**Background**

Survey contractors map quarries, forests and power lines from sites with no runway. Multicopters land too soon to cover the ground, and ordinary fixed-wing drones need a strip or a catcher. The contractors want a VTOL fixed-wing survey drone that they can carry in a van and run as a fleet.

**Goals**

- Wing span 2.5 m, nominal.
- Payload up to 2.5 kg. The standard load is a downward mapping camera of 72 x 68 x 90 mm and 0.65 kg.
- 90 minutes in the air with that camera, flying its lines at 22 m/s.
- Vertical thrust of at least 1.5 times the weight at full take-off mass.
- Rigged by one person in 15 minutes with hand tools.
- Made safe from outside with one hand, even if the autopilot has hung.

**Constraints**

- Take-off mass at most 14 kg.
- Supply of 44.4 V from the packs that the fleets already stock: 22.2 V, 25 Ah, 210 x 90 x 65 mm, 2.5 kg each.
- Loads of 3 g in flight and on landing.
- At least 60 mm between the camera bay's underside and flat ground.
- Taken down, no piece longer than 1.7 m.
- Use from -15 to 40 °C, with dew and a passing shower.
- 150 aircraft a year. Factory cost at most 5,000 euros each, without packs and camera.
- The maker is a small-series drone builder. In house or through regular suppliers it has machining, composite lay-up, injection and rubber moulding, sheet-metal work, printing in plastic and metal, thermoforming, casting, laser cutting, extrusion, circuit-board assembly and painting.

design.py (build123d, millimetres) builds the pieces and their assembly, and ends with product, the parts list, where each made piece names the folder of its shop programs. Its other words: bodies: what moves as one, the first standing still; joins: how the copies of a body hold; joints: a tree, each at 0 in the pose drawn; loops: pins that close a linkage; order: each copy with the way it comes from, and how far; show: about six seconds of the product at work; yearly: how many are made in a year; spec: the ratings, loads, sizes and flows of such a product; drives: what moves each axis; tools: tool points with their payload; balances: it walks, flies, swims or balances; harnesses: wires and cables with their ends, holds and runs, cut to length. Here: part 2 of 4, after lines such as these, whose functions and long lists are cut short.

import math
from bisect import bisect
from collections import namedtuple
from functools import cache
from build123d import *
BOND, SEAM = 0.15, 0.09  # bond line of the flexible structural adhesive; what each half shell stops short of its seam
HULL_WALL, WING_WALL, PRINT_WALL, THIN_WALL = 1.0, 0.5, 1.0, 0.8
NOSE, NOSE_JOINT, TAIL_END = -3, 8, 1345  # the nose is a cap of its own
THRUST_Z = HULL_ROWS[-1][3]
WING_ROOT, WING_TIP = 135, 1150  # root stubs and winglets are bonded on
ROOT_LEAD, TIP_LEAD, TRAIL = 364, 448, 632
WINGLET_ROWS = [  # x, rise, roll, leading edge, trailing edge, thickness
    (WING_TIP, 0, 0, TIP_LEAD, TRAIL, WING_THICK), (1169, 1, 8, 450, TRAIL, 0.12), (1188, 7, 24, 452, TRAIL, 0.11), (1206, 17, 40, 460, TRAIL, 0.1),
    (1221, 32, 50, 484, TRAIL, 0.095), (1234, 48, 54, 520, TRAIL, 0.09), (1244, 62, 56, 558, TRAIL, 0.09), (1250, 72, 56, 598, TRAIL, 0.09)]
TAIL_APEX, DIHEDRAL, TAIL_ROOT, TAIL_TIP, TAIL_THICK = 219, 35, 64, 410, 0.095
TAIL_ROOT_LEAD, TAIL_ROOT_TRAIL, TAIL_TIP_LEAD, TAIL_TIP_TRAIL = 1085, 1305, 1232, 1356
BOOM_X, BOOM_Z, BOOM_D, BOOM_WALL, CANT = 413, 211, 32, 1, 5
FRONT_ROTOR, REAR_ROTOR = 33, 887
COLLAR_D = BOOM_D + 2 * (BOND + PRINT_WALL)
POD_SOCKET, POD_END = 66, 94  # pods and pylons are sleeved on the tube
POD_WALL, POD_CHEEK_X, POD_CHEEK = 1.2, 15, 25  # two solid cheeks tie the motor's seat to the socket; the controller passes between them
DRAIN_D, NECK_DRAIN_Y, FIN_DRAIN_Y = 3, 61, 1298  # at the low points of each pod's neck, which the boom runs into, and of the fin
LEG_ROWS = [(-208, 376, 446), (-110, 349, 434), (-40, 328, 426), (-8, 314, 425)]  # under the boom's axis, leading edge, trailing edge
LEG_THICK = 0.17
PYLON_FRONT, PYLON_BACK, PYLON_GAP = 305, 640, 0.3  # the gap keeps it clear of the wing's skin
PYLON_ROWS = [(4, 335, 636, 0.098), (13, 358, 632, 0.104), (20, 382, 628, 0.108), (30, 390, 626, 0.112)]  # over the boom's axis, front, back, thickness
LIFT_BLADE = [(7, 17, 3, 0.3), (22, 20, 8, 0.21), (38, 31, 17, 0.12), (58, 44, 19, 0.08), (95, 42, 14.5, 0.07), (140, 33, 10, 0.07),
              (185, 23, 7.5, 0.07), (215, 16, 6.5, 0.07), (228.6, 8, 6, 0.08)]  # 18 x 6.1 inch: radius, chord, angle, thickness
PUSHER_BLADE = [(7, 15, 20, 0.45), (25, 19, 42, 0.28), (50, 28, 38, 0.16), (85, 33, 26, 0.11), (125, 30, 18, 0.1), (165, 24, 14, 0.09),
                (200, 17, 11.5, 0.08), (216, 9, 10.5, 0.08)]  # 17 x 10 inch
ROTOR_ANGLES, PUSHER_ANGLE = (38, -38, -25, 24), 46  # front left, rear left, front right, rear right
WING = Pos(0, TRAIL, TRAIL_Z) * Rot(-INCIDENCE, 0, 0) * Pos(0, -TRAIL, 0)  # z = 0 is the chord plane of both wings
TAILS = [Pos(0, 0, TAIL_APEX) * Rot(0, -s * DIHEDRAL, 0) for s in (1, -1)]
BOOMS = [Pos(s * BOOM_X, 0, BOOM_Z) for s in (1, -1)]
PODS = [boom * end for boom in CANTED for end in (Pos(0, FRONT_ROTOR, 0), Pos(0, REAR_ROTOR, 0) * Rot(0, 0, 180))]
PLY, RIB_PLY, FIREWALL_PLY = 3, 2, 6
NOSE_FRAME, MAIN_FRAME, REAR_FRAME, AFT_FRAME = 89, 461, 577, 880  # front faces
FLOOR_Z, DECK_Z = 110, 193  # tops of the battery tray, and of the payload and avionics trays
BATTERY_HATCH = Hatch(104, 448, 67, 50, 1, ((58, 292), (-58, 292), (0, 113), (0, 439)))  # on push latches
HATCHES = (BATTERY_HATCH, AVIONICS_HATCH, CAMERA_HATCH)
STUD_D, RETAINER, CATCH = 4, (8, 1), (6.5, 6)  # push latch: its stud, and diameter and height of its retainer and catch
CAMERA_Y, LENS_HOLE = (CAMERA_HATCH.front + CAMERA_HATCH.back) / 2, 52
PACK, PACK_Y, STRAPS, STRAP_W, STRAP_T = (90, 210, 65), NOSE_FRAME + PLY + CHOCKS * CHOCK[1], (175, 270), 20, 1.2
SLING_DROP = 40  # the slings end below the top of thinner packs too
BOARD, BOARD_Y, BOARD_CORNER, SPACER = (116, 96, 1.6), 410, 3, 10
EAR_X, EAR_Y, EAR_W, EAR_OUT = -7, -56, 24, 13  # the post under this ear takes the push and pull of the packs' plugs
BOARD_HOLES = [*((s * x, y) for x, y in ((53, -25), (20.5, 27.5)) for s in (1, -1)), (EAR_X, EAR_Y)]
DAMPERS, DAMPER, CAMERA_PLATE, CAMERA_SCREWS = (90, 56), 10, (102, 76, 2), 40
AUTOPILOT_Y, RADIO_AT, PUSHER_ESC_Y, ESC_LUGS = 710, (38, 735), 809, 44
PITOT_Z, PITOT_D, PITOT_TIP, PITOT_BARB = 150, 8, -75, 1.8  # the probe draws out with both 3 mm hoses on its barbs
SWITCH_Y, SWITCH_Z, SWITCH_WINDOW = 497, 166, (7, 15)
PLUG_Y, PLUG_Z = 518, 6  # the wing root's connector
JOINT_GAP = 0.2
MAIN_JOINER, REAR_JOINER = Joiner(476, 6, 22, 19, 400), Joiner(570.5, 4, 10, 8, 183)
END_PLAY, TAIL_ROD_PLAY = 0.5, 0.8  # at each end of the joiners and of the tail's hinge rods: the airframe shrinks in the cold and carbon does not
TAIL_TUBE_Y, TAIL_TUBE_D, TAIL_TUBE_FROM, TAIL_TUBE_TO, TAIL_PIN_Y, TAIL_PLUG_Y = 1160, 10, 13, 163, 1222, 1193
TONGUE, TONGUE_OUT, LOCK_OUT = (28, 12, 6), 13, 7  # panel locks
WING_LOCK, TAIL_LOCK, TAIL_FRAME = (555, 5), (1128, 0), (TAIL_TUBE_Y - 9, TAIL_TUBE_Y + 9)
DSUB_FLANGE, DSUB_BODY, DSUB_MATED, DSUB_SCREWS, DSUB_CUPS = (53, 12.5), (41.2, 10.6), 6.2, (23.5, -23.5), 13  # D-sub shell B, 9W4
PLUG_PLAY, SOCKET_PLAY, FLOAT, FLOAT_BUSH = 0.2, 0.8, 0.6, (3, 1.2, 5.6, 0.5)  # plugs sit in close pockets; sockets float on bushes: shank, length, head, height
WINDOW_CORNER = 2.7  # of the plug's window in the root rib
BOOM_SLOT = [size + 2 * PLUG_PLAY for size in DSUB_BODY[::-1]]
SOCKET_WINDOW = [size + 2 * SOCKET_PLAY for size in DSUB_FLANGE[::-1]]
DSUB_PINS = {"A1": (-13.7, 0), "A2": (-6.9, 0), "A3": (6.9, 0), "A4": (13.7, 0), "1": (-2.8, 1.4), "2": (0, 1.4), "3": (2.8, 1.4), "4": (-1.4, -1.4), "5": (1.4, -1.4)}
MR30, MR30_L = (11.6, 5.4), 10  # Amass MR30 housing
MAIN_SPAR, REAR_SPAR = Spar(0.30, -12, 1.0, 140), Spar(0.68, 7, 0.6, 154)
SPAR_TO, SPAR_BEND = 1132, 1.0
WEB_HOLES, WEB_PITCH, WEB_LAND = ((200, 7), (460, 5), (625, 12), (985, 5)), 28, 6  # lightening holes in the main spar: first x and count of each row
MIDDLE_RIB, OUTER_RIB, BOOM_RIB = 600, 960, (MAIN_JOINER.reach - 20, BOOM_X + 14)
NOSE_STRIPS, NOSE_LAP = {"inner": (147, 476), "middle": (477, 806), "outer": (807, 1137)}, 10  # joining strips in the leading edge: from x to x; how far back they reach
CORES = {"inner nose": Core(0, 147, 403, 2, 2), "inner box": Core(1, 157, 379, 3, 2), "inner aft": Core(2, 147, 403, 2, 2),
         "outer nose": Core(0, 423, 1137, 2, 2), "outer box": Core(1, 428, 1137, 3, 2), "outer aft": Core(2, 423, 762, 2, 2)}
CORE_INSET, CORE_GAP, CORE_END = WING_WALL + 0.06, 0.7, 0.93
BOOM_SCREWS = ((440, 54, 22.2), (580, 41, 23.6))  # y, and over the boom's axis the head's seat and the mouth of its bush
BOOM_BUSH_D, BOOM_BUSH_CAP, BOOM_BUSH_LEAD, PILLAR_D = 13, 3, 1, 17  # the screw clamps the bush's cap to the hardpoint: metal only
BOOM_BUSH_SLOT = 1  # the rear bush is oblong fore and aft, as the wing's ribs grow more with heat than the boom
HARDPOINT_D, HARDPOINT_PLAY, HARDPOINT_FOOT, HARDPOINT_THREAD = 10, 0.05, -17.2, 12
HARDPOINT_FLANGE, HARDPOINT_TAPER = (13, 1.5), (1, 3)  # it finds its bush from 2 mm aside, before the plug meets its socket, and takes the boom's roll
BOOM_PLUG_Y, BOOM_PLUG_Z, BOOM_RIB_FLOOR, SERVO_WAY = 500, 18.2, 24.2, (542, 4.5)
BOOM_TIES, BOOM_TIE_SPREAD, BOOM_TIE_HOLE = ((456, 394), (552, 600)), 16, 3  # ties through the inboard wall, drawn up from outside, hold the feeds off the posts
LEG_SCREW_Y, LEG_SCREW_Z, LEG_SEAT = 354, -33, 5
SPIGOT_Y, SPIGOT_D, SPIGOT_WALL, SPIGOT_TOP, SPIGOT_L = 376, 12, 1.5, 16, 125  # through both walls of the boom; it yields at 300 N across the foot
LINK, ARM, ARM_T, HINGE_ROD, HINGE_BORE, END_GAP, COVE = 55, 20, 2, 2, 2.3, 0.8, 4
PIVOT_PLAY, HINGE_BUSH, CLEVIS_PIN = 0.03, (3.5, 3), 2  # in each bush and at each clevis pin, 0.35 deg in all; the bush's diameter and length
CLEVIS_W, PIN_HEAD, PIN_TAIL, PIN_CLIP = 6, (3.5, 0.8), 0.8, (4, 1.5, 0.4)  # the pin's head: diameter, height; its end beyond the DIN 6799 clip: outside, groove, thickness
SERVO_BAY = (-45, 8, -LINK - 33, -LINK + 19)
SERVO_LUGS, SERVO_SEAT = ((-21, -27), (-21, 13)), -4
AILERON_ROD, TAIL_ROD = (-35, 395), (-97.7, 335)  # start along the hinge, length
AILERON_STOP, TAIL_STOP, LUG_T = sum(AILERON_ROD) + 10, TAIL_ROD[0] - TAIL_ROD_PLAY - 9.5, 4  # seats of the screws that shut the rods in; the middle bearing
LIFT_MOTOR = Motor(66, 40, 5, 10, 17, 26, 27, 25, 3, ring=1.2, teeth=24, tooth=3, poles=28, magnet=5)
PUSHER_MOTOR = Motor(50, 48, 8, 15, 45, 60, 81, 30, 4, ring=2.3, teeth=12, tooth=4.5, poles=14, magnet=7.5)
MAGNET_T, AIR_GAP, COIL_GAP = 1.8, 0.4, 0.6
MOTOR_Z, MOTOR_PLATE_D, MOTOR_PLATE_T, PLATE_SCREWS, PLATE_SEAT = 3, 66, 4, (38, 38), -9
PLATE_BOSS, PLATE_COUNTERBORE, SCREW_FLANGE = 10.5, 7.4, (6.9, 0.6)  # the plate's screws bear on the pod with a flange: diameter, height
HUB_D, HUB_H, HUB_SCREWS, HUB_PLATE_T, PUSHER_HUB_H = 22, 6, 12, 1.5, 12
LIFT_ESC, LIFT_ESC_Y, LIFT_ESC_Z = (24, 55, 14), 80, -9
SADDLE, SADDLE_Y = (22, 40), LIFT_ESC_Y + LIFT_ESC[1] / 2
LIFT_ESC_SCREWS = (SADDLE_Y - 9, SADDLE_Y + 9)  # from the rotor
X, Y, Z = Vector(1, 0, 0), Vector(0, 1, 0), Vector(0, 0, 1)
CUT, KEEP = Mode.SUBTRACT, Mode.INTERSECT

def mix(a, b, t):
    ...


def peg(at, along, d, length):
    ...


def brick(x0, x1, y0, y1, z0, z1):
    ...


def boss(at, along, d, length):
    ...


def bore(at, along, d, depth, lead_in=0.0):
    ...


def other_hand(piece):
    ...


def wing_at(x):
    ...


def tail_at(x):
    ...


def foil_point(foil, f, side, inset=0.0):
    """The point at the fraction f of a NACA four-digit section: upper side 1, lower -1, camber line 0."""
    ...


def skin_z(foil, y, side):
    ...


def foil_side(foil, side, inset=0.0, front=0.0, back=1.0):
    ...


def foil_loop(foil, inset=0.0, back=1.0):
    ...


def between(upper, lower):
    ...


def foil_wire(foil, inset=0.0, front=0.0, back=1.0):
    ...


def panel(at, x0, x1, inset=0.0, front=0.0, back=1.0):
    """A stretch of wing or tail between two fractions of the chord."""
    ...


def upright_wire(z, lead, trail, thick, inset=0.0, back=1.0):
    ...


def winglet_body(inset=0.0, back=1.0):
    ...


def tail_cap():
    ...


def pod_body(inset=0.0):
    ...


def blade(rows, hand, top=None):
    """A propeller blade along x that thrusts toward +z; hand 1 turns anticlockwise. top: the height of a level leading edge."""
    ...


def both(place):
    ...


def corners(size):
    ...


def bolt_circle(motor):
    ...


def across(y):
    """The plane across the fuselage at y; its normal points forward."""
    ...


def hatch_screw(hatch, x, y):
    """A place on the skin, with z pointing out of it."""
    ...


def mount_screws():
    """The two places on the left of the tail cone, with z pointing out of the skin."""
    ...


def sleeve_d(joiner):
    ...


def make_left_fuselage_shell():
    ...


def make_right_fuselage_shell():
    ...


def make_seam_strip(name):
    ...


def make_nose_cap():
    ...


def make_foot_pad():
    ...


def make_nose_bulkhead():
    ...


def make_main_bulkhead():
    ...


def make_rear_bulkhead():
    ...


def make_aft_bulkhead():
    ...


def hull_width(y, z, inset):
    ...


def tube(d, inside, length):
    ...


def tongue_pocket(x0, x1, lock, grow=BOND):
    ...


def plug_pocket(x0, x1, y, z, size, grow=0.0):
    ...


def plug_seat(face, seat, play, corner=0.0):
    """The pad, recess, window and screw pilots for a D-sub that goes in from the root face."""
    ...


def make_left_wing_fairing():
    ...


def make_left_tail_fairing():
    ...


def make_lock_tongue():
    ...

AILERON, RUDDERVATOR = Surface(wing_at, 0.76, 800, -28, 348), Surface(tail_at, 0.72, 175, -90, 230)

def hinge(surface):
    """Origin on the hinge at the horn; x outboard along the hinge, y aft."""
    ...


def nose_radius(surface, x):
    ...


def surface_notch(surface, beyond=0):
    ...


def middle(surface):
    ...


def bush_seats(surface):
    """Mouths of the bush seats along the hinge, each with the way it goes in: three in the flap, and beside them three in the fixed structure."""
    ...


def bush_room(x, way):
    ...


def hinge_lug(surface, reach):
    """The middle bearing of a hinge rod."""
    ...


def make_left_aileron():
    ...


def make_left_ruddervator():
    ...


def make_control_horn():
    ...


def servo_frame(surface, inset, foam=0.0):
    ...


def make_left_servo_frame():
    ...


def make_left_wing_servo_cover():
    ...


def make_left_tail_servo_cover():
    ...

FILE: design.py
@cache
def make_left_tail_panel():
    axis, start = hinge(RUDDERVATOR), RUDDERVATOR.inner - END_GAP
    length = RUDDERVATOR.outer + END_GAP - start
    radii = [nose_radius(RUDDERVATOR, (axis * Pos(x, 0, 0)).position.X) + END_GAP for x in (start, start + length)]
    web_from, web_to = (foil_point(tail_at(x), 0.3, 0) for x in (215, TAIL_TIP - 12))
    with BuildPart() as room:
        add(panel(tail_at, TAIL_ROOT + 2, TAIL_TIP - 1, THIN_WALL, 0, 0.665))
        bore((TAIL_ROOT, TAIL_TUBE_Y, 0), X, TAIL_TUBE_D + 2.4, TAIL_TUBE_TO - TAIL_ROOT + 2)
        add(brick(TAIL_ROOT, TAIL_TUBE_TO + 2, TAIL_TUBE_Y - 1, TAIL_TUBE_Y + 1, -15, 15), mode=CUT)
        add(Plane(web_from, web_to - web_from, Z).location * brick(0, (web_to - web_from).length, -0.7, 0.7, -15, 15), mode=CUT)
        bore((TAIL_ROOT, TAIL_PIN_Y, 0), X, 8, 18)
        add(tongue_pocket(TAIL_ROOT, TAIL_ROOT + 17, TAIL_LOCK, 1.6), mode=CUT)
        add(plug_pocket(TAIL_ROOT, TAIL_ROOT + MR30_L + 1, TAIL_PLUG_Y, 0, MR30, 1.2), mode=CUT)
    with BuildPart() as tail:
        add(panel(tail_at, TAIL_ROOT, TAIL_TIP))
        add(tail_cap())
        add(room.part, mode=CUT)
        add(surface_notch(RUDDERVATOR), mode=CUT)
        add(axis * Solid.make_cone(*radii, length, Plane((start, 0, 0), Y, X)), mode=CUT)
        add(axis * servo_frame(RUDDERVATOR, 0.45))
        add(axis * brick(*SERVO_BAY, -20, 0), mode=CUT)
        add(hinge_lug(RUDDERVATOR, 7.6))
        add(axis * peg((TAIL_STOP, 0, 0), X, HINGE_BORE, sum(TAIL_ROD) - TAIL_STOP + TAIL_ROD_PLAY), mode=CUT)
        add(axis * peg((TAIL_STOP, 0, 0), -X, 6.2, 10), mode=CUT)
        add([axis * bush_room(*seat) for seat in bush_seats(RUDDERVATOR)[1][::2]], mode=CUT)
        bore((TAIL_ROOT, TAIL_TUBE_Y, 0), X, TAIL_TUBE_D + 0.2, TAIL_TUBE_TO - TAIL_ROOT, 0.5)
        bore((TAIL_ROOT, TAIL_PIN_Y, 0), X, 5.2, 16, 0.5)
        add(tongue_pocket(TAIL_ROOT, TAIL_ROOT + TONGUE[0] - TONGUE_OUT, TAIL_LOCK), mode=CUT)
        add(plug_pocket(TAIL_ROOT, TAIL_ROOT + MR30_L, TAIL_PLUG_Y, 0, MR30, 0.1), mode=CUT)
        add(plug_pocket(TAIL_ROOT, TAIL_ROOT + MR30_L + 2, TAIL_PLUG_Y, 0, MR30, -0.7), mode=CUT)  # leaves a shoulder for the plug
        bore((TAIL_ROOT, TAIL_ROOT_LEAD + 22, 0), X, 8, 3)  # vent
    return tail.part


# ---------------------------------------------------------------- wing
BOOM_IN_WING = WING.inverse() * BOOMS[0]
RIB_INSET = WING_WALL + BOND


def in_wing(y, z):
    """Where a point over the boom's axis lies in the wing's plan."""
    p = (BOOM_IN_WING * Pos(0, y, z)).position
    return p.X, p.Y


def skin_holes(side):
    x0, x1, y0, y1 = SERVO_BAY
    bay = hinge(AILERON) * Pos((x0 + x1) / 2, (y0 + y1) / 2, 0)
    with BuildSketch() as holes:
        if side > 0:
            with Locations(*[in_wing(y, seat) for y, seat, _ in BOOM_SCREWS]):
                Circle(BOOM_BUSH_D / 2 + 0.3)
        else:
            with Locations(*[in_wing(y, mouth) for y, _, mouth in BOOM_SCREWS]):
                Circle(BOOM_BUSH_D / 2)
            with Locations(in_wing(BOOM_PLUG_Y, BOOM_RIB_FLOOR)):
                RectangleRounded(*SOCKET_WINDOW, 2)
            with Locations((bay.position.X, bay.position.Y)):
                RectangleRounded(x1 - x0, y1 - y0, 2, rotation=bay.orientation.Z)
    return holes.sketch


def wing_skin(side):
    def line(x, inset):
        nose, *rest = foil_side(wing_at(x), side, inset)
        return [nose + Z * side * SEAM, *rest]
    with BuildPart() as skin:
        add(Solid.make_loft([between(line(x, 0), line(x, WING_WALL)) for x in (mix(WING_ROOT, WING_TIP, k / 11) for k in range(12))]))
        add(surface_notch(AILERON, 10), mode=CUT)
        extrude(skin_holes(side), amount=40, both=True, mode=CUT)
    return skin.part


@cache
def make_left_upper_skin():
    return wing_skin(1)


@cache
def make_left_lower_skin():
    return wing_skin(-1)


def make_nose_strip(name, hand):
    """Both skins lap 13 on it."""
    ends = [[foil_loop(foil, RIB_INSET + wall, NOSE_LAP / (foil.trail - foil.lead)) for wall in (0, THIN_WALL)] for foil in map(wing_at, NOSE_STRIPS[name])]
    with BuildPart() as strip:
        add(Solid.make_loft([between(*lines) for lines in ends], ruled=True))
    return strip.part if hand > 0 else other_hand(strip.part)


def core_edges(core, x):
    """The fractions of the chord between which a core lies at x."""
    chord = wing_at(x).trail - wing_at(x).lead
    front, back = (((NOSE_LAP, MAIN_SPAR.chord * chord + MAIN_SPAR.flange), (MAIN_SPAR.chord * chord, REAR_SPAR.chord * chord),
                    (REAR_SPAR.chord * chord + REAR_SPAR.flange, CORE_END * chord)))[core.cell]
    return (front + CORE_GAP) / chord, (back - CORE_GAP) / chord


def core_window():
    """The corners of the opening for the aileron servo's frame."""
    x0, x1, y0, y1 = (edge + way * (2 + CORE_GAP) for edge, way in zip(SERVO_BAY, (-1, 1, -1, 1)))
    return [tuple((hinge(AILERON) * Pos(x, y, 0)).position)[:2] for x, y in ((x0, y0), (x1, y0), (x1, y1), (x0, y1))]


def make_wing_core(name, side, hand):
    """A panel of foam, cut flat and bonded into the upper (side = 1) or lower skin of the left (hand = 1) or right wing."""
    core = CORES[name]
    insets = (CORE_INSET, CORE_INSET + (core.upper if side > 0 else core.lower))
    ends = [between(*(foil_side(wing_at(x), side, inset, *core_edges(core, x)) for inset in insets)) for x in (core.inner, core.outer)]
    with BuildPart() as foam:
        add(Solid.make_loft(ends, ruled=True))
        if name == "outer box" and side < 0:
            with BuildSketch():
                Polygon(*core_window(), align=None)
            extrude(amount=30, both=True, mode=CUT)
    return foam.part if hand > 0 else other_hand(foam.part)


def spar_lines(spar):
    """A spar's place (x along the outside of its web), its length, and its bottom and top at each end."""
    ends, heights = [], []
    for x in (spar.root, SPAR_TO):
        y = foil_point(wing_at(x), spar.chord, 0).Y + math.copysign(0.1, spar.flange)
        ends.append(Vector(x, y, 0))
        heights.append([side * (min(side * skin_z(wing_at(x), v, side) for v in (y, y + spar.flange)) - WING_WALL - 0.08) for side in (-1, 1)])
    return Plane(ends[0], ends[1] - ends[0], Z).location, (ends[1] - ends[0]).length, heights


def spar_foot(spar, x, half, proud, gauge=None):
    """A block that fills the channel at x, as high as that is gauge further out, and stands proud of its flanges."""
    place, length, heights = spar_lines(spar)
    along, way = (x - spar.root) * length / (SPAR_TO - spar.root), math.copysign(1, spar.flange)
    bottom, top = (mix(heights[0][k], heights[1][k], (along + (gauge or half)) / length) + s * (spar.sheet + 0.05) for k, s in enumerate((1, -1)))
    block = brick(along - half, along + half, *sorted((way * (spar.sheet + 0.1), spar.flange + way * proud)), bottom, top)
    return place * block.chamfer(SPAR_BEND, None, block.edges().filter_by(Axis.X).group_by(Axis.Y)[0 if way > 0 else -1])


def spar_lap(spar):
    """The root rib's tongue on the back of a spar's web, which takes over its shear."""
    place, _, heights = spar_lines(spar)
    way = -math.copysign(1, spar.flange)
    return place * brick(WING_ROOT + 1.5 - spar.root, 30, *sorted((way * 0.1, way * 4)), heights[0][0] + 2.5, heights[0][1] - 3.5)


def web_holes(spar):
    """x and z in the spar's own frame, and diameter."""
    _, length, heights = spar_lines(spar)
    holes = []
    for x in (first - spar.root + k * WEB_PITCH for first, count in WEB_HOLES for k in range(count) if spar is MAIN_SPAR):
        bottom, top = (mix(a, b, x / length) for a, b in zip(*heights))
        holes.append((x, (bottom + top) / 2, math.floor(top - bottom) - 2 * WEB_LAND))
    return holes


def channel(spar):
    _, length, heights = spar_lines(spar)
    way, t = math.copysign(1, spar.flange), spar.sheet
    sections = []
    for x, (bottom, top) in zip((0, length), heights):
        with BuildLine(Plane.YZ.offset(x)) as section:
            for inset in (0, t):
                FilletPolyline((spar.flange, bottom + inset), (way * inset, bottom + inset), (way * inset, top - inset), (spar.flange, top - inset), radius=SPAR_BEND + t - inset)
            for z in (bottom, top - t):
                Line((spar.flange, z), (spar.flange, z + t))
        sections.append(section.wire())
    with BuildPart() as beam:
        add(Solid.make_loft(sections, ruled=True))
        for x, z, d in web_holes(spar):
            bore((x, -2 * t, z), Y, d, 4 * t)
    return beam.part


@cache
def make_left_main_spar():
    return channel(MAIN_SPAR)


@cache
def make_left_rear_spar():
    return channel(REAR_SPAR)


@cache
def make_left_root_rib():
    """Solid between the two joiners, where it passes the boom's twist round the plug."""
    x = WING_ROOT
    with BuildPart() as rib:
        add(panel(wing_at, x, x + 11, RIB_INSET, 0, 0.98))
        add(panel(wing_at, x + 3, x + 12, RIB_INSET + PRINT_WALL, 0, 0.92) - brick(x, x + 13, MAIN_JOINER.y, REAR_JOINER.y, -30, 30), mode=CUT)
        add(spar_lines(MAIN_SPAR)[0] * brick(-1, 12, MAIN_SPAR.flange - 1, 0.5, -30, 30), mode=CUT)
        add([spar_lap(MAIN_SPAR), spar_lap(REAR_SPAR)])
        boss((x + 1, MAIN_JOINER.y, MAIN_JOINER.z), X, sleeve_d(MAIN_JOINER) + 4, 20)
        bore((x, MAIN_JOINER.y, MAIN_JOINER.z), X, sleeve_d(MAIN_JOINER) + 2 * BOND, 22, 0.5)
        boss((x + 1, REAR_JOINER.y, REAR_JOINER.z), X, REAR_JOINER.d + 2.8, REAR_JOINER.reach - x + 1)
        bore((x, REAR_JOINER.y, REAR_JOINER.z), X, REAR_JOINER.d + 0.3, REAR_JOINER.reach - x + 0.2, 0.5)
        add(tongue_pocket(x + 1, x + 17, WING_LOCK, 1.8))
        add(tongue_pocket(x, x + TONGUE[0] - TONGUE_OUT, WING_LOCK), mode=CUT)
        plug_seat(x, x - JOINT_GAP - 1 + DSUB_MATED, PLUG_PLAY, WINDOW_CORNER)
        for y in (392, 418):
            bore((x, y, 4), X, 16, 3)
    return rib.part


def wing_rib(x, holes):
    """A rib between the spars and between the cores; holes: y, z, diameter."""
    core = CORES["outer box"]
    edges = [foil_side(wing_at(x + RIB_PLY), side, 0, MAIN_SPAR.chord, REAR_SPAR.chord) for side in (1, -1)]
    upper, lower = ([p - Z * side * (CORE_INSET + foam + 0.08) for p in edge] for edge, side, foam in zip(edges, (1, -1), (core.upper, core.lower)))
    with BuildPart() as rib:
        add(Solid.extrude(Face(between(upper, lower)), X * -RIB_PLY))
        for y, z, d in holes:
            bore((x, y, z), X, d, RIB_PLY)
    return rib.part


def make_middle_rib():
    return wing_rib(MIDDLE_RIB, [(489, 5, 15), (515, 5, 14), (540, 4.5, 11)])


def make_outer_rib():
    return wing_rib(OUTER_RIB, [(508, 4.5, 12), (530, 4.5, 11), (551, 4, 8)])


@cache
def make_left_boom_rib():
    """The box rib between the spars that ends the wing sleeve and holds the boom's socket, with 11 of room over its cups."""
    x0, x1, seat = BOOM_RIB[0] + 14, BOOM_RIB[1], BOOM_PLUG_Z + DSUB_MATED + 1
    socket, (width, length) = BOOM_IN_WING * Pos(0, BOOM_PLUG_Y, 0), SOCKET_WINDOW
    with BuildPart() as rib:
        add(panel(wing_at, x0, x1, RIB_INSET, MAIN_SPAR.chord, REAR_SPAR.chord))
        add(BOOM_IN_WING * brick(-11, 12, 464, 551, BOOM_RIB_FLOOR, 60), mode=CUT)
        add(BOOM_IN_WING * brick(-16, 0, 491, 551, BOOM_RIB_FLOOR, 60), mode=CUT)
        boss((x0, MAIN_JOINER.y, MAIN_JOINER.z), -X, sleeve_d(MAIN_JOINER) + 4, 14)
        bore((BOOM_RIB[0], MAIN_JOINER.y, MAIN_JOINER.z), X, sleeve_d(MAIN_JOINER) + 2 * BOND, 20.2, 0.5)
        add(brick(x0 - 1, x0 + 4, 492, 526, 2, 30), mode=CUT)  # the feeds are laid in here
        add(socket * brick(-width / 2 - 1.5, width / 2 + 1.5, -length / 2 - 2.5, length / 2 + 2.5, BOOM_RIB_FLOOR - 0.5, seat + 6))
        add(socket * brick(-width / 2, width / 2, -length / 2, length / 2, 0, seat), mode=CUT)
        add(socket * Rot(0, -90, 0) * plug_pocket(0, seat + 7, 0, 0, DSUB_BODY, FLOAT), mode=CUT)
        for y in DSUB_SCREWS:
            add(socket * peg((0, y, seat), Z, 1.75, 7), mode=CUT)
        bore((x0, *SERVO_WAY), X, 10, x1 - x0)
    return rib.part


def screw_rib(spar, front, back, half, y):
    """A part rib with the pillar for a boom bush; its wide foot in the spar takes the boom's roll."""
    with BuildPart() as rib:
        add(brick(BOOM_X - half, BOOM_X + half, ROOT_LEAD, TRAIL, -30, 30))
        add(BOOM_IN_WING * peg((0, y, 0), Z, PILLAR_D, 70))
        add(panel(wing_at, BOOM_X - 10, BOOM_X + 10, RIB_INSET, front, back), mode=KEEP)
        add([spar_foot(spar, BOOM_X, 22, 0), spar_foot(spar, BOOM_X, 8, 6, 22)])
        if spar is MAIN_SPAR:
            add([brick(x - 5, x + 5, y, y + 17, -4, 16) for x in (BOOM_X - 15, BOOM_X + 15)], mode=CUT)
        add(BOOM_IN_WING * peg((0, y, 0), Z, BOOM_BUSH_D + 2 * BOND, 70), mode=CUT)
    return rib.part


@cache
def make_left_nose_rib():
    return screw_rib(MAIN_SPAR, 0.045, 0.247, 1.5, BOOM_SCREWS[0][0])


@cache
def make_left_trailing_rib():
    return screw_rib(REAR_SPAR, 0.715, 0.97, 6, BOOM_SCREWS[1][0])


def boom_screw_hole(end):
    return 5 + (BOOM_BUSH_SLOT if end else 0.5)


def make_boom_bush(end):
    """The blind bush for the front (0) or rear hardpoint; its mouth is at z = 0."""
    _, seat, mouth = BOOM_SCREWS[end]
    depth = seat - mouth - BOOM_BUSH_CAP
    with BuildPart() as bush:
        boss((0, 0, 0), Z, BOOM_BUSH_D, seat - mouth)
        bore((0, 0, 0), Z, HARDPOINT_D, depth - 1, BOOM_BUSH_LEAD)  # H7
        bore((0, 0, 0), Z, HARDPOINT_D - 0.2, depth)
        bore((0, 0, 0), Z, boom_screw_hole(end), seat - mouth)
        if end:
            with BuildSketch():
                SlotCenterToCenter(BOOM_BUSH_SLOT, HARDPOINT_D, rotation=90)
            extrude(amount=depth, mode=CUT)
    return bush.part


@cache
def make_left_hinge_rib():
    end = AILERON.horn + AILERON.inner
    with BuildPart() as rib:
        add(panel(wing_at, end - 9, end + 3, RIB_INSET, 0.718, 0.97))
        add(hinge(AILERON) * brick(AILERON.inner - END_GAP, 0, -30, 100, -30, 30), mode=CUT)
        add(hinge(AILERON) * peg((AILERON_ROD[0] - 0.2, 0, 0), X, HINGE_BORE, 10), mode=CUT)
        add(hinge(AILERON) * bush_room(*bush_seats(AILERON)[1][0]), mode=CUT)
    return rib.part


@cache
def make_left_hinge_lug():
    with BuildPart() as lug:
        add(spar_foot(REAR_SPAR, AILERON.horn + middle(AILERON), 10, 1))
        add(hinge_lug(AILERON, 10))
    return lug.part


@cache
def make_left_winglet():
    with BuildPart() as tip:
        add(winglet_body())
        room = winglet_body(1.15, 0.9) & brick(WING_TIP + 1.5, WINGLET_ROWS[4][0] + 3, 0, 700, -40, 34)
        add(room - hinge(AILERON) * brick(AILERON.outer, AILERON.outer + 80, -4.5, 4.5, -20, 4.5), mode=CUT)
        add(Solid.extrude(Face(foil_wire(wing_at(WING_TIP), RIB_INSET, 0, REAR_SPAR.chord)), X * -12))
        add(Solid.extrude(Pos(3, 0, 0) * Face(foil_wire(wing_at(WING_TIP), RIB_INSET + 1.2, 0.03, REAR_SPAR.chord - 0.01)), X * -16), mode=CUT)
        add(hinge(AILERON) * peg((AILERON.outer, 0, 0), X, HINGE_BORE, 30), mode=CUT)
        add(hinge(AILERON) * bush_room(*bush_seats(AILERON)[1][2]), mode=CUT)
        add(hinge(AILERON) * peg((AILERON_STOP, 0, 0), X, 6.2, 60), mode=CUT)
    return tip.part


# ---------------------------------------------------------------- booms
TUBE_FROM, TUBE_TO = FRONT_ROTOR + POD_SOCKET, REAR_ROTOR - POD_SOCKET


def tie_holes():
    return [Rot(0, 90 + s * BOOM_TIE_SPREAD, 0) * Pos(0, y, -BOOM_D / 2) for pair in BOOM_TIES for y in pair for s in (1, -1)]


def boom_holes():
    """The left tube's drilled holes: a place on its outside with z pointing in, diameter, depth."""
    def at(y, lean=CANT):
        return Rot(0, lean, 0) * Pos(0, y, -BOOM_D / 2)
    holes = [*((at(y, 0), HARDPOINT_D, BOOM_D + 6) for y, *_ in BOOM_SCREWS), (at(SPIGOT_Y), SPIGOT_D + 0.1, BOOM_D + 6)]
    holes += [(at(y), 3.4, 5) for out in LIFT_ESC_SCREWS for y in (FRONT_ROTOR + out, REAR_ROTOR - out)]
    holes += [(at(BOOM_PLUG_Y + y, 180), 1.75, 5) for y in DSUB_SCREWS]  # the plug's sheet-metal screws hold in the tube's wall
    return holes + [(place, BOOM_TIE_HOLE, 5) for place in tie_holes()]


@cache
def make_left_boom_tube():
    with BuildPart() as boom:
        boss((0, TUBE_FROM, 0), Y, BOOM_D, TUBE_TO - TUBE_FROM)
        bore((0, TUBE_FROM, 0), Y, BOOM_D - 2 * BOOM_WALL, TUBE_TO - TUBE_FROM)
        for place, d, depth in boom_holes():
            add(place * peg((0, 0, -1), Z, d, depth), mode=CUT)
        with BuildSketch():
            with Locations((0, BOOM_PLUG_Y)):
                RectangleRounded(*BOOM_SLOT, 2.5)  # the plug's body fills it, so that no wire meets its edge
        extrude(amount=BOOM_D, mode=CUT)
    return boom.part


def make_leg_spigot():
    return tube(SPIGOT_D, SPIGOT_D - 2 * SPIGOT_WALL, SPIGOT_L)


def hardpoint_length(end):
    return BOOM_SCREWS[end][1] - BOOM_BUSH_CAP - HARDPOINT_FOOT


def make_boom_hardpoint(end):
    """The front (0) or rear post: bonded across tube and pylon, it goes on as a dowel through the wing."""
    length, (side, long) = hardpoint_length(end), HARDPOINT_TAPER
    shank = HARDPOINT_D - HARDPOINT_PLAY
    with BuildPart() as post:
        boss((0, 0, 0), Z, shank, length - long)
        add(Solid.make_cone(shank / 2, shank / 2 - side, long, Plane.XY.offset(length - long)))
        boss((0, 0, 0), -Z, *HARDPOINT_FLANGE)
        bore((0, 0, length), -Z, 5, HARDPOINT_THREAD)  # M5
        bore((0, 0, length), -Z, 4.2, HARDPOINT_THREAD + 3)
    return post.part


def leg_tang(grow=0.0):
    return brick(-3 - grow, 3 + grow, LEG_SCREW_Y - 14 - grow, LEG_SCREW_Y + 14 + grow, LEG_SCREW_Z - 12 - grow, 0)


@cache
def make_left_pylon():
    with BuildPart() as pylon:
        add(Solid.make_loft([upright_wire(*row) for row in PYLON_ROWS]))
        add(BOOM_IN_WING.inverse() * panel(wing_at, BOOM_X - 30, BOOM_X + 30, -PYLON_GAP), mode=CUT)
        add(BOOM_IN_WING.inverse() * brick(BOOM_X - 30, BOOM_X + 30, PYLON_FRONT, PYLON_BACK, -0.5, 30), mode=CUT)
        add(Rot(0, 180, 0) * peg((0, PYLON_FRONT, 0), Y, COLLAR_D, PYLON_BACK - PYLON_FRONT))
        add(Rot(0, CANT, 0) * (leg_tang() - peg((-5, LEG_SCREW_Y, LEG_SCREW_Z), X, 2.3, 10)))
        add(Rot(0, CANT, 0) * peg((0, SPIGOT_Y, 0), Z, SPIGOT_D + 2.4, SPIGOT_TOP + 1.3))
        bore((0, PYLON_FRONT, 0), Y, BOOM_D + 2 * BOND, PYLON_BACK - PYLON_FRONT)
        add(Rot(0, CANT, 0) * peg((0, SPIGOT_Y, SPIGOT_TOP + BOND), -Z, SPIGOT_D + 2 * BOND, 2 * BOOM_D), mode=CUT)
        for y in DSUB_SCREWS:
            bore((0, BOOM_PLUG_Y + y, 0), Z, 1.75, BOOM_PLUG_Z)
        for floor, size in ((BOOM_PLUG_Z - 1, DSUB_FLANGE), (0, DSUB_BODY)):
            add(Rot(0, -90, 0) * plug_pocket(floor, 40, BOOM_PLUG_Y, 0, size, PLUG_PLAY), mode=CUT)
        with BuildSketch():
            for y, width, length in ((416, 13, 28), (459, 17, 20), (551, 11, 38)):
                with Locations((0, y)):
                    RectangleRounded(width, length, 4)
        extrude(amount=40, mode=CUT)
        for y, *_ in BOOM_SCREWS:
            bore((0, y, -30), Z, HARDPOINT_D + 0.2, 70)  # filled with adhesive
        add([place * peg((0, 0, -3), Z, BOOM_TIE_HOLE, 4) for place in tie_holes()], mode=CUT)
    return pylon.part


def make_leg():
    with BuildPart() as room:
        add(Solid.make_loft([upright_wire(*row, LEG_THICK, 1.3, 0.9) for row in LEG_ROWS]))
        add(brick(-20, 20, 0, TRAIL, -BOOM_Z, LEG_ROWS[0][0] + 4), mode=CUT)
        add(brick(-20, 20, LEG_SCREW_Y - 16, SPIGOT_Y, LEG_SCREW_Z - 14, 0), mode=CUT)
        add(brick(-20, 20, SPIGOT_Y - 7.5, SPIGOT_Y + 7.5, SPIGOT_TOP - SPIGOT_L - 3, 0), mode=CUT)
    with BuildPart() as leg:
        add(Solid.make_loft([upright_wire(*row, LEG_THICK) for row in LEG_ROWS]))
        add(room.part, mode=CUT)
        bore((0, PYLON_FRONT, 0), Y, COLLAR_D + 0.1, 140)
        add(leg_tang(0.15), mode=CUT)
        bore((0, SPIGOT_Y, SPIGOT_TOP), -Z, SPIGOT_D + 0.25, SPIGOT_L + 1)
        bore((0, SPIGOT_Y, SPIGOT_TOP), -Z, 7, SPIGOT_L + 4)  # vent
        bore((LEG_SEAT + 0.3, LEG_SCREW_Y, LEG_SCREW_Z), -X, 3.4, 20)
        bore((-LEG_SEAT, LEG_SCREW_Y, LEG_SCREW_Z), -X, 6.2, 10)
    return leg.part


def make_motor_pod():
    seat = MOTOR_Z - MOTOR_PLATE_T
    with BuildPart() as room:
        add(pod_body(POD_WALL))
        add(peg((0, 0, seat), -Z, 90, 2) - peg((0, 0, seat), -Z, MOTOR_PLATE_D - 10, 2) - brick(-13, 13, 0, 50, -5, 5), mode=CUT)
        add(brick(-30, 30, POD_SOCKET - 2, POD_END + 1, -30, 30), mode=CUT)
        for x, y in corners(PLATE_SCREWS):
            bore((x, y, seat), -Z, PLATE_BOSS, 15)
        add([brick(x, x + POD_CHEEK, PLATE_SCREWS[1] / 2, POD_SOCKET, -30, 30) for x in (POD_CHEEK_X, -POD_CHEEK_X - POD_CHEEK)], mode=CUT)
    with BuildPart() as pod:
        add(pod_body())
        add(room.part, mode=CUT)
        bore((0, 0, seat), Z, LIFT_MOTOR.d + 2.2, 20)
        bore((0, POD_END, 0), -Y, BOOM_D + 2 * BOND, POD_END - POD_SOCKET)
        bore((0, POD_SOCKET, 0), -Y, BOOM_D - 2 * BOOM_WALL, 3)
        for x, y in corners(PLATE_SCREWS):
            bore((x, y, seat), -Z, 3.5, 15)
            bore((x, y, PLATE_SEAT), -Z, PLATE_COUNTERBORE, 8)
        bore((0, 0, -5), -Z, 4, 15)  # drain
        bore((0, NECK_DRAIN_Y, 0), -Z, DRAIN_D, BOOM_D)
    return pod.part

def make_controller_saddle():
    """A length of segment bar that fits the boom's bore; the origin is on the boom's axis under the rotor."""
    with BuildPart() as saddle:
        with BuildSketch(across(SADDLE_Y)):
            Circle(BOOM_D / 2 - BOOM_WALL)
            with Locations((0, LIFT_ESC_Z)):
                Rectangle(SADDLE[0], BOOM_D, align=(Align.CENTER, Align.MAX), mode=KEEP)
        extrude(amount=SADDLE[1] / 2, both=True)
        for y in LIFT_ESC_SCREWS:
            bore((0, y, LIFT_ESC_Z), -Z, 3, 8)  # M3
    return saddle.part


def make_motor_plate():
    with BuildPart() as plate:
        with BuildSketch():
            Circle(MOTOR_PLATE_D / 2)
            Circle(6, mode=CUT)
            with Locations(*bolt_circle(LIFT_MOTOR)):
                Circle(1.7, mode=CUT)
            with Locations(*corners(PLATE_SCREWS)):
                Circle(1.5, mode=CUT)  # M3
            with PolarLocations(30, 3, 180, 270):
                Circle(12, mode=CUT)
            with Locations((0, MOTOR_PLATE_D / 2)):
                RectangleRounded(18, 28, 4, mode=CUT)
        extrude(amount=-MOTOR_PLATE_T)
    return plate.part


def make_propeller_plate():
    with BuildPart() as plate:
        with BuildSketch():
            Circle(HUB_D / 2)
            Circle(2.1, mode=CUT)
            with GridLocations(HUB_SCREWS, 1, 2, 1):
                Circle(1.6, mode=CUT)
        extrude(amount=HUB_PLATE_T)
    return plate.part


def make_power_board():
    with BuildPart() as board:
        with BuildSketch() as outline:
            Rectangle(BOARD[0], BOARD[1])
            with Locations((EAR_X, -BOARD[1] / 2)):
                Rectangle(EAR_W, 2 * EAR_OUT)
            fillet(outline.vertices(), BOARD_CORNER)
            with Locations(*BOARD_HOLES):
                Circle(1.6, mode=CUT)
        extrude(amount=BOARD[2])
    return board.part


# ---------------------------------------------------------------- right-hand pieces
def make_right_wing_fairing():
    return other_hand(make_left_wing_fairing())


def make_right_upper_skin():
    return other_hand(make_left_upper_skin())


def make_right_lower_skin():
    return other_hand(make_left_lower_skin())


def make_right_main_spar():
    return other_hand(make_left_main_spar())


def make_right_rear_spar():
    return other_hand(make_left_rear_spar())


def make_right_root_rib():
    return other_hand(make_left_root_rib())


def make_right_boom_rib():
    return other_hand(make_left_boom_rib())


def make_right_nose_rib():
    return other_hand(make_left_nose_rib())


def make_right_trailing_rib():
    return other_hand(make_left_trailing_rib())


def make_right_hinge_rib():
    return other_hand(make_left_hinge_rib())


def make_right_hinge_lug():
    return other_hand(make_left_hinge_lug())


def make_right_boom_tube():
    return other_hand(make_left_boom_tube())


def make_right_winglet():
    return other_hand(make_left_winglet())


def make_right_aileron():
    return other_hand(make_left_aileron())


def make_right_servo_frame():
    return other_hand(make_left_servo_frame())


def make_right_wing_servo_cover():
    return other_hand(make_left_wing_servo_cover())


def make_right_tail_fairing():
    return other_hand(make_left_tail_fairing())


def make_right_tail_panel():
    return other_hand(make_left_tail_panel())


def make_right_ruddervator():
    return other_hand(make_left_ruddervator())


def make_right_tail_servo_cover():
    return other_hand(make_left_tail_servo_cover())


def make_right_pylon():
    return other_hand(make_left_pylon())


# ---------------------------------------------------------------- bought units
def bearing_seats(motor):
    return 2, motor.top - 10


def stator(motor):
    """Base, bearing tube and the wound core."""
    tip, height = motor.d / 2 - motor.ring - MAGNET_T - AIR_GAP, motor.core_to - motor.core_from
    coil = [(r, r * math.tan(math.pi / motor.teeth) - COIL_GAP / 2) for r in (tip * 0.58, tip * 0.92)]
    with BuildPart() as part:
        boss((0, 0, 0), Z, motor.base_d, motor.base_h)
        boss((0, 0, 0), Z, 18, bearing_seats(motor)[1] + 5)
        with BuildSketch(Plane.XY.offset(motor.core_from)):
            Circle(tip)
            Circle(tip - 1.2, mode=CUT)
            with PolarLocations(tip, motor.teeth, 180 / motor.teeth):
                Rectangle(4, 2, mode=CUT)
            with PolarLocations(tip / 2, motor.teeth):
                Rectangle(tip - 1, motor.tooth)
            Circle(tip * 0.56)
        extrude(amount=height)
        with BuildSketch(Plane.XY.offset(motor.core_from - 2.5)):
            with PolarLocations(0, motor.teeth):
                Polygon(*[(r, -half) for r, half in coil], *coil[::-1], align=None)
        extrude(amount=height + 5)
        bore((0, 0, 0), Z, 11, motor.top)
        bore((0, 0, 0), Z, 13, bearing_seats(motor)[0] + 5)
        bore((0, 0, bearing_seats(motor)[1]), Z, 13, 5)
        for x, y in bolt_circle(motor):
            bore((x, y, 0), Z, motor.screw, motor.base_h)
    return part.part


def magnet_ring(motor):
    with BuildPart() as part:
        with BuildSketch(Plane.XY.offset(motor.base_h + 1.5)):
            Circle(motor.d / 2)
            Circle(motor.d / 2 - motor.ring, mode=CUT)
        extrude(amount=motor.core_to - motor.base_h - 1.5)
        with BuildSketch(Plane.XY.offset(motor.core_from)):
            with PolarLocations(motor.d / 2 - motor.ring - MAGNET_T, motor.poles):
                Rectangle(MAGNET_T + 0.2, motor.magnet, align=(Align.MIN, Align.CENTER))
        extrude(amount=motor.core_to - motor.core_from)
    return part.part


def bell(motor):
    """The vented end bell with its hub, shaft and retaining collar."""
    r, top = motor.d / 2 - 0.6, motor.top
    with BuildPart() as part:
        with BuildSketch(Plane.XZ):
            Polygon((0, 0.5), (4, 0.5), (4, 1.95), (2.98, 1.95), (2.98, top - 4.95), (4, top - 4.95), (4, top - 4), (10, top - 4), (10, top - 1.5),
                    (r - 3, top - 1.5), (r - 1.5, top - 3), (r - 1.5, motor.core_to), (r, motor.core_to), (r - 0.4, top - 2), (r - 2.4, top), (10, top),
                    (10, motor.seat), (0, motor.seat), align=None)
        revolve(axis=Axis.Z)
        with BuildSketch(Plane.XY.offset(top)):
            with PolarLocations(r * 0.64, 6):
                SlotOverall(r * 0.48, r * 0.34, rotation=90)
        extrude(amount=-2, mode=CUT)
    return part.part


def make_lift_bell():
    with BuildPart() as part:
        add(bell(LIFT_MOTOR))
        boss((0, 0, LIFT_MOTOR.seat), Z, 3.95, HUB_H + 1)
        for s in (1, -1):
            bore((s * HUB_SCREWS / 2, 0, LIFT_MOTOR.seat), -Z, 3, 5)
    return part.part


def make_pusher_bell():
    with BuildPart() as part:
        add(bell(PUSHER_MOTOR))
        boss((0, 0, PUSHER_MOTOR.seat), Z, 6, 28)
    return part.part


def ring(d, inside, height):
    with BuildPart() as part:
        boss((0, 0, 0), Z, d, height)
        bore((0, 0, 0), Z, inside, height)
    return part.part


def make_lift_propeller(hand):
    with BuildPart() as propeller:
        boss((0, 0, 0), Z, HUB_D + 2, HUB_H)
        with PolarLocations(0, 2):
            add(blade(LIFT_BLADE, hand, HUB_H))
        bore((0, 0, HUB_H), Z, HUB_D + 1, 5)
        bore((0, 0, 0), -Z, HUB_D + 1, 5)
        bore((0, 0, 0), Z, 4, HUB_H)
        for s in (1, -1):
            bore((s * HUB_SCREWS / 2, 0, 0), Z, 3.1, HUB_H)
    return propeller.part


def make_pusher_propeller():
    with BuildPart() as propeller:
        boss((0, 0, -PUSHER_HUB_H / 2), Z, HUB_D + 4, PUSHER_HUB_H)
        with PolarLocations(0, 2):
            add(blade(PUSHER_BLADE, 1))
        bore((0, 0, -PUSHER_HUB_H / 2), Z, 6.1, PUSHER_HUB_H)
    return propeller.part


def make_servo_case():
    with BuildPart() as case:
        add(brick(-39, -3.5, -22, 8, -5, 5))
        chamfer(case.edges().filter_by(Axis.X), 0.8)
        for x, y in SERVO_LUGS:
            add(brick(x - 4, x + 4, y - 5, y + 5, -1, 1))
            bore((x, y, -1), Z, 2.4, 2)
        bore((-3.5, 0, 0), -X, 5.08, 7)
        bore((-10, 0, 0), -X, 8.2, 2.2)
    return case.part


def make_servo_arm():
    with BuildPart() as arm:
        with BuildSketch(Plane.YZ):
            Circle(4)
            Polygon((-3.5, 0), (-2.6, -ARM), (2.6, -ARM), (3.5, 0), align=None)
            with Locations((0, -ARM)):
                Circle(2.6)
                Circle((CLEVIS_PIN + PIVOT_PLAY) / 2, mode=CUT)
        extrude(amount=ARM_T / 2, both=True)
        boss((0, 0, 0), -X, 8, 3.3)
        boss((0, 0, 0), -X, 5, 11)
        boss((-10.1, 0, 0), -X, 8, 2)
    return arm.part


def make_clevis():
    with BuildPart() as fork:
        add(brick(-CLEVIS_W / 2, CLEVIS_W / 2, -2.8, 10, -2.6, 2.6))
        fillet(fork.edges().filter_by(Axis.X).group_by(Axis.Y)[0], 2)
        boss((0, 10, 0), Y, 5, 8)
        add(brick(-ARM_T / 2 - 0.15, ARM_T / 2 + 0.15, -3, 8.5, -3, 3), mode=CUT)
        bore((-CLEVIS_W / 2, 0, 0), X, CLEVIS_PIN, CLEVIS_W)
        bore((0, 18, 0), -Y, 2, 8)
    return fork.part


def dsub(male):
    """A 9W4 connector: flange under z = 0, body and cups below it, shell above."""
    with BuildPart() as part:
        for size, radius, z, height in ((DSUB_FLANGE, 1, -1, 1), (DSUB_BODY, 2.5, -5, 4), ((39.9, 9.3) if male else (38.4, 7.9), 2.5, 0, 6)):
            with BuildSketch(Plane.XY.offset(z)):
                RectangleRounded(*size, radius)
            extrude(amount=height)
        if male:
            with BuildSketch():
                RectangleRounded(38.8, 8.3, 2.4)
            extrude(amount=6, mode=CUT)
        else:
            chamfer(part.edges().group_by(Axis.Z)[-1], 1)
        for x in DSUB_SCREWS:
            bore((x, 0, 0), -Z, 3.1 if male else FLOAT_BUSH[0] + 2 * FLOAT, 1)
        for pin, (x, y) in DSUB_PINS.items():
            d, cup = (3.6, DSUB_CUPS - 5) if pin.startswith("A") else (1, 4)
            boss((x, y, -5), -Z, d * 1.4, cup)
            if male:
                boss((x, -y, 0), Z, d, 5)
            else:
                bore((x, y, 6), -Z, d, 5.5)
    return part.part


def make_float_bush():
    shank, length, head, height = FLOAT_BUSH
    with BuildPart() as bush:
        boss((0, 0, 0), Z, shank, length)
        boss((0, 0, length), Z, head, height)
        bore((0, 0, 0), Z, 2.3, length + height)
    return bush.part


def make_tail_plug():
    with BuildPart() as part:
        with BuildSketch():
            RectangleRounded(*MR30, 1)
        extrude(amount=-MR30_L)
        with BuildSketch():
            SlotOverall(MR30[0] - 1, MR30[1] - 1)
        extrude(amount=-6, mode=CUT)
        for x in (-3.5, 0, 3.5):
            boss((x, 0, -6), Z, 2, 5)
    return part.part


def housing(width, length, height, radius=1.5):
    with BuildPart() as case:
        Box(width, length, height, align=(Align.CENTER, Align.CENTER, Align.MIN))
        fillet(case.edges().filter_by(Axis.Y), radius)
    return case.part


def controller(width, length, height):
    with BuildPart() as case:
        add(housing(width, length, height))
        with BuildSketch(Plane.XY.offset(height)):
            with GridLocations(3.5, 1, int(width / 3.5) - 1, 1):
                Rectangle(1.8, length - 8)
        extrude(amount=-height / 5, mode=CUT)
    return case.part


def make_pusher_controller():
    with BuildPart() as case:
        add(controller(34, 66, 18))
        with BuildSketch():
            SlotCenterToCenter(ESC_LUGS, 8)
            with GridLocations(ESC_LUGS, 1, 2, 1):
                Circle(1.7, mode=CUT)
        extrude(amount=2)
    return case.part


def make_battery_pack():
    """Its webbing handle lies over a finger hollow, flush with the top."""
    with BuildPart() as pack:
        add(housing(*PACK, 5))
        add(brick(-24, 24, -50, 50, PACK[2] - 5, PACK[2]), mode=CUT)
        add(brick(-STRAP_W / 2, STRAP_W / 2, -50, 50, PACK[2] - STRAP_T, PACK[2]))
    return pack.part


def make_pack_sling():
    """It runs under the tray and up both sides of the packs, and ends in two rings; z = 0 is the top of the packs."""
    with BuildPart() as sling:
        add(brick(-PACK[0] / 2 - STRAP_T, PACK[0] / 2 + STRAP_T, -STRAP_W / 2, STRAP_W / 2, -2 * PACK[2] - PLY - STRAP_T, -SLING_DROP))
        add(brick(-PACK[0] / 2, PACK[0] / 2, -STRAP_W, STRAP_W, -2 * PACK[2] - PLY, 0), mode=CUT)
        for x in (PACK[0] / 2, -PACK[0] / 2 - STRAP_T):
            with BuildSketch(Plane.YZ.offset(x)):
                with Locations((0, 3 - SLING_DROP)):
                    RectangleRounded(STRAP_W + 5, 10, 2)
                    Rectangle(STRAP_W + 1, 6, mode=CUT)
            extrude(amount=STRAP_T)
    return sling.part


def make_pack_strap():
    """It lies over the packs, passes through both rings of a sling, and doubles back on itself."""
    half, bar = PACK[0] / 2, 6 - SLING_DROP
    with BuildPart() as strap:
        with BuildSketch(Plane.XZ):
            with Locations((0, bar - STRAP_T)):
                RectangleRounded(2 * (half + 2 * STRAP_T), 3 * STRAP_T - bar, STRAP_T, align=(Align.CENTER, Align.MIN))
            Rectangle(2 * half, 2 * PACK[2], align=(Align.CENTER, Align.MAX), mode=CUT)
            with Locations((0, bar + 1)):
                Rectangle(2 * (half + STRAP_T), 2, mode=CUT)
        extrude(amount=STRAP_W / 2, both=True)
    return strap.part


def make_latch_stud():
    r, groove = STUD_D / 2, -HULL_WALL - RETAINER[1] - CATCH[1]
    with BuildPart() as stud:
        with BuildSketch(Plane.XZ):
            Polygon((0, 1.8), (1.8, 1.8), (2, 1.1), (3, 1), (3.5, 0.5), (3.5, 0), (r, 0), (r, groove + 1), (r - 0.5, groove + 1), (r - 0.5, groove), (r, groove),
                    (r, groove - 0.3), (r - 0.8, groove - 1.8), (0, groove - 1.8), align=None)
        revolve(axis=Axis.Z)
    return stud.part


def make_latch_catch():
    """A sleeve with four spring fingers."""
    r, (d, height) = STUD_D / 2 + 0.05, CATCH
    with BuildPart() as catch:
        with BuildSketch(Plane.XZ):
            Polygon((r + 0.6, 0), (d / 2, 0), (d / 2, -3.5), (r + 0.7, -3.5), (r + 0.7, -1), (r + 0.25, -1), (r + 0.25, -height), (r - 0.45, -height),
                    (r - 0.45, 0.3 - height), (r, 0.9 - height), (r, -0.6), align=None)
        revolve(axis=Axis.Z)
        with PolarLocations(0, 2, angular_range=180):
            add(brick(-r - 0.4, r + 0.4, -0.5, 0.5, -height, -1), mode=CUT)
    return catch.part


def make_camera():
    with BuildPart() as camera:
        with BuildSketch():
            RectangleRounded(72, 68, 6)
        extrude(amount=-50)
        boss((0, 0, -50), -Z, 56, 40)
        bore((0, 0, -90), Z, 42, 2)
        for s in (1, -1):
            bore((s * CAMERA_SCREWS / 2, 0, 0), -Z, 3, 6)
    return camera.part


def make_camera_plate():
    with BuildPart() as plate:
        with BuildSketch():
            RectangleRounded(CAMERA_PLATE[0], CAMERA_PLATE[1], 10)
            with Locations(*corners(DAMPERS), (CAMERA_SCREWS / 2, 0), (-CAMERA_SCREWS / 2, 0)):
                Circle(1.7, mode=CUT)
            with GridLocations(1, 38, 1, 2):
                RectangleRounded(66, 22, 8, mode=CUT)
            with GridLocations(CAMERA_PLATE[0], 1, 2, 1):
                Circle(9, mode=CUT)
        extrude(amount=CAMERA_PLATE[2])
    return plate.part


def make_damper():
    with BuildPart() as bobbin:
        boss((0, 0, 0), Z, 10, DAMPER)
        bore((0, 0, 0), Z, 3, 4.6)
        bore((0, 0, DAMPER), -Z, 3, 4)
    return bobbin.part


def make_satellite_antenna():
    with BuildPart() as puck:
        with BuildSketch(Plane.XZ) as outline:
            Polygon((0, -15), (5, -15), (5, 0), (16.5, 0), (17.5, 5), (20.5, 6.5), (20.5, 12.5), (0, 12.5), align=None)
            fillet(outline.vertices().group_by(Axis.Y)[-1].sort_by(Axis.X)[-1], 3.5)
        revolve(axis=Axis.Z)
    return puck.part


def make_pitot():
    with BuildPart() as probe:
        boss((0, PITOT_TIP, 0), Y, 4.5, -PITOT_TIP)
        chamfer(probe.edges().sort_by(Axis.Y)[0], 1)
        boss((0, NOSE - 4, 0), Y, PITOT_D, 27)
        for s in (1, -1):
            boss((s * PITOT_BARB, 20, 0), Y, 2, 6)
        bore((0, PITOT_TIP, 0), Y, 1.5, 20)
        bore((-3, PITOT_TIP + 30, 0), X, 0.8, 6)
    return probe.part


def make_arming_switch():
    with BuildPart() as switch:
        with BuildSketch():
            SlotOverall(25, 9)
        extrude(amount=1.2)
        with BuildSketch():
            RectangleRounded(12, 6.4, 2)
        extrude(amount=-10)
        add(brick(-3.5, 3.5, -2.2, 2.2, 1.2, 5))
        for s in (1, -1):
            boss((s * 9.5, 0, 1.2), Z, 3.6, 0.8)
    return switch.part


HEADS = {("cap", 3): (5.5, 3), ("cap", 4): (7, 4), ("cap", 5): (8.5, 5), ("button", 3): (5.7, 1.65), ("button", 4): (7.6, 2.2),
         ("pan", 2.2): (4.2, 1.8), ("pan", 2.9): (5.6, 2.4)}  # ISO 4762, ISO 7380, ISO 7049


@cache
def screw(kind, d, length):
    across_head, height = HEADS[kind, d]
    with BuildPart() as part:
        boss((0, 0, 0), Z, across_head, height)
        fillet(part.edges().sort_by(Axis.Z)[-1], height * {"cap": 0.1, "pan": 0.5, "button": 0.8}[kind])
        boss((0, 0, 0), -Z, d, length)
        with BuildSketch(Plane.XY.offset(height)):
            RegularPolygon(d * (0.46 if kind == "cap" else 0.37), 6)
        extrude(amount=-height * 0.6, mode=CUT)
    return part.part


def make_motor_plate_screw():
    with BuildPart() as part:
        add(screw("button", 3, 12))
        boss((0, 0, 0), Z, *SCREW_FLANGE)
    return part.part


def make_hatch_insert():
    with BuildPart() as insert:
        boss((0, 0, 0), -Z, 4, 4)
        bore((0, 0, 0), -Z, 3, 4)
    return insert.part


def make_pushrod():
    with BuildPart() as rod:
        boss((0, 0, 0), -Z, 2, 30)
    return rod.part


def make_clevis_pin():
    groove = PIN_CLIP[2] + 0.05
    with BuildPart() as pin:
        boss((0, 0, 0), Z, CLEVIS_PIN, CLEVIS_W + groove + PIN_TAIL)
        chamfer(pin.edges().sort_by(Axis.Z)[-1], 0.3)
        boss((0, 0, 0), -Z, *PIN_HEAD)
        add(Pos(0, 0, CLEVIS_W) * ring(*PIN_CLIP[:2], groove), mode=CUT)
    return pin.part


def make_clevis_clip():
    outside, groove, thickness = PIN_CLIP
    with BuildPart() as clip:
        add(ring(outside, groove, thickness))
        add(brick(0, outside, -0.425 * groove, 0.425 * groove, 0, thickness), mode=CUT)
    return clip.part


def nut(d, flats, height, collar=0.0):
    with BuildPart() as part:
        with BuildSketch():
            RegularPolygon(flats / 2, 6, major_radius=False)
        extrude(amount=height)
        if collar:
            boss((0, 0, height), Z, flats * 0.9, collar)
        bore((0, 0, 0), Z, d, height + collar)
    return part.part


# ---------------------------------------------------------------- places
FLIP = Rot(180, 0, 0)
HINGES = both(WING * hinge(AILERON)) + both(TAILS[0] * hinge(RUDDERVATOR))
SERVOS = [place * Pos(0, -LINK, 0) * Rot(0, 180 * (k % 2), 0) for k, place in enumerate(HINGES)]
CLEVISES = [place * end for place in HINGES for end in (Pos(0, -LINK, -ARM), Pos(0, 0, -ARM) * FLIP)]
CLEVIS_PINS = [place * Pos(CLEVIS_W / 2, y, -ARM) * Rot(0, -90, 0) for place in HINGES for y in (-LINK, 0)]
MOTORS = [pod * Pos(0, 0, MOTOR_Z) for pod in PODS]
ROTORS = [motor * Rot(0, 0, angle) for motor, angle in zip(MOTORS, ROTOR_ANGLES)]
HUBS = [rotor * Pos(0, 0, LIFT_MOTOR.seat) for rotor in ROTORS]
PUSHER = Pos(0, TAIL_END, THRUST_Z) * Rot(-90, 0, 0)
LATCHES = [hatch_screw(BATTERY_HATCH, x, y) for x, y in BATTERY_HATCH.screws]
HATCH_SCREWS = [hatch_screw(hatch, x, y) for hatch in HATCHES[1:] for x, y in hatch.screws]
HINGE_BUSHES = [place * Pos((-1) ** k * (x + way * HINGE_BUSH[1] / 2) - HINGE_BUSH[1] / 2, 0, 0)
                for k, place in enumerate(HINGES) for seats in bush_seats((AILERON, RUDDERVATOR)[k // 2]) for x, way in seats]
MOUNT_SCREWS = [place for left in mount_screws() for place in both(left)]
ROD_STOPS = both(HINGES[0] * Pos(AILERON_STOP, 0, 0) * Rot(0, 90, 0)) + both(HINGES[2] * Pos(TAIL_STOP, 0, 0) * Rot(0, -90, 0))
ROOT_SOCKETS = both(WING * Plane((WING_ROOT - JOINT_GAP - 2, PLUG_Y, PLUG_Z), Y, X).location)
BOOM_PLUGS = both(BOOMS[0] * Plane((0, BOOM_PLUG_Y, BOOM_PLUG_Z), Y, Z).location)
ROOT_PLUGS, BOOM_SOCKETS = ([place * Pos(0, 0, DSUB_MATED) * FLIP for place in mates] for mates in (ROOT_SOCKETS, BOOM_PLUGS))
FLANGE_SEATS = [place * Pos(0, 0, lift) for places, lift in zip((ROOT_SOCKETS, ROOT_PLUGS, BOOM_SOCKETS, BOOM_PLUGS), (FLOAT_BUSH[1] + FLOAT_BUSH[3] - 1, 0) * 2) for place in places]
TAIL_PLUGS = both(TAILS[0] * Plane((TAIL_ROOT, TAIL_PLUG_Y, 0), Y, -X).location)
TONGUES = both(WING * Pos(WING_ROOT, *WING_LOCK)) + both(TAILS[0] * Pos(TAIL_ROOT, *TAIL_LOCK))
CAMERA_Z = DECK_Z - PLY - DAMPER - CAMERA_PLATE[2]
SWITCH_LEAN = (hull_width(SWITCH_Y, SWITCH_Z + 1, 0) - hull_width(SWITCH_Y, SWITCH_Z - 1, 0)) / 2
SWITCH = Plane((hull_width(SWITCH_Y, SWITCH_Z, -0.1), SWITCH_Y, SWITCH_Z), (SWITCH_LEAN, 0, 1), (1, 0, -SWITCH_LEAN)).location
SENSOR = Pos(0, NOSE_FRAME, PITOT_Z) * Rot(90, 0, 0)

if __name__ == "__main__":
    pod, motor_plate, hub_plate, saddle, leg = make_motor_pod(), make_motor_plate(), make_propeller_plate(), make_controller_saddle(), make_leg()
    lift_stator, lift_ring, lift_bell, bearing = stator(LIFT_MOTOR), magnet_ring(LIFT_MOTOR), make_lift_bell(), ring(13, 6, 5)
    clockwise, anticlockwise, lift_esc = make_lift_propeller(-1), make_lift_propeller(1), controller(*LIFT_ESC)
    servo, arm, clevis, horn, tongue, pad = make_servo_case(), make_servo_arm(), make_clevis(), make_control_horn(), make_lock_tongue(), make_foot_pad()
    main_spars, rear_spars = (both(WING * spar_lines(spar)[0]) for spar in (MAIN_SPAR, REAR_SPAR))
    board_posts = [Pos(x, BOARD_Y + y, FLOOR_Z) for x, y in BOARD_HOLES]
    dampers = [Pos(x, CAMERA_Y + y, DECK_Z - PLY - DAMPER) for x, y in corners(DAMPERS)]
    assembly = Compound(children=[
        Pos() * make_left_fuselage_shell(),  # Left fuselage shell-1
        Pos() * make_right_fuselage_shell(),  # Right fuselage shell-1
        Pos() * make_seam_strip("Nose keel"),  # Nose keel strip-1
        Pos() * make_seam_strip("Front keel"),  # Front keel strip-1
        Pos() * make_seam_strip("Rear keel"),  # Rear keel strip-1
        Pos() * make_seam_strip("Cone keel"),  # Cone keel strip-1
        Pos() * make_seam_strip("Tail keel"),  # Tail keel strip-1
        Pos() * make_seam_strip("Nose spine"),  # Nose spine strip-1
        Pos() * make_seam_strip("Centre spine"),  # Centre spine strip-1
        Pos() * make_seam_strip("Cone spine"),  # Cone spine strip-1
        Pos() * make_seam_strip("Tail spine"),  # Tail spine strip-1
        Pos() * make_nose_cap(),  # Nose cap-1
        Pos() * make_nose_bulkhead(),  # Nose bulkhead-1
        Pos() * make_main_bulkhead(),  # Main bulkhead-1
        Pos() * make_rear_bulkhead(),  # Rear bulkhead-1
        Pos() * make_aft_bulkhead(),  # Aft bulkhead-1
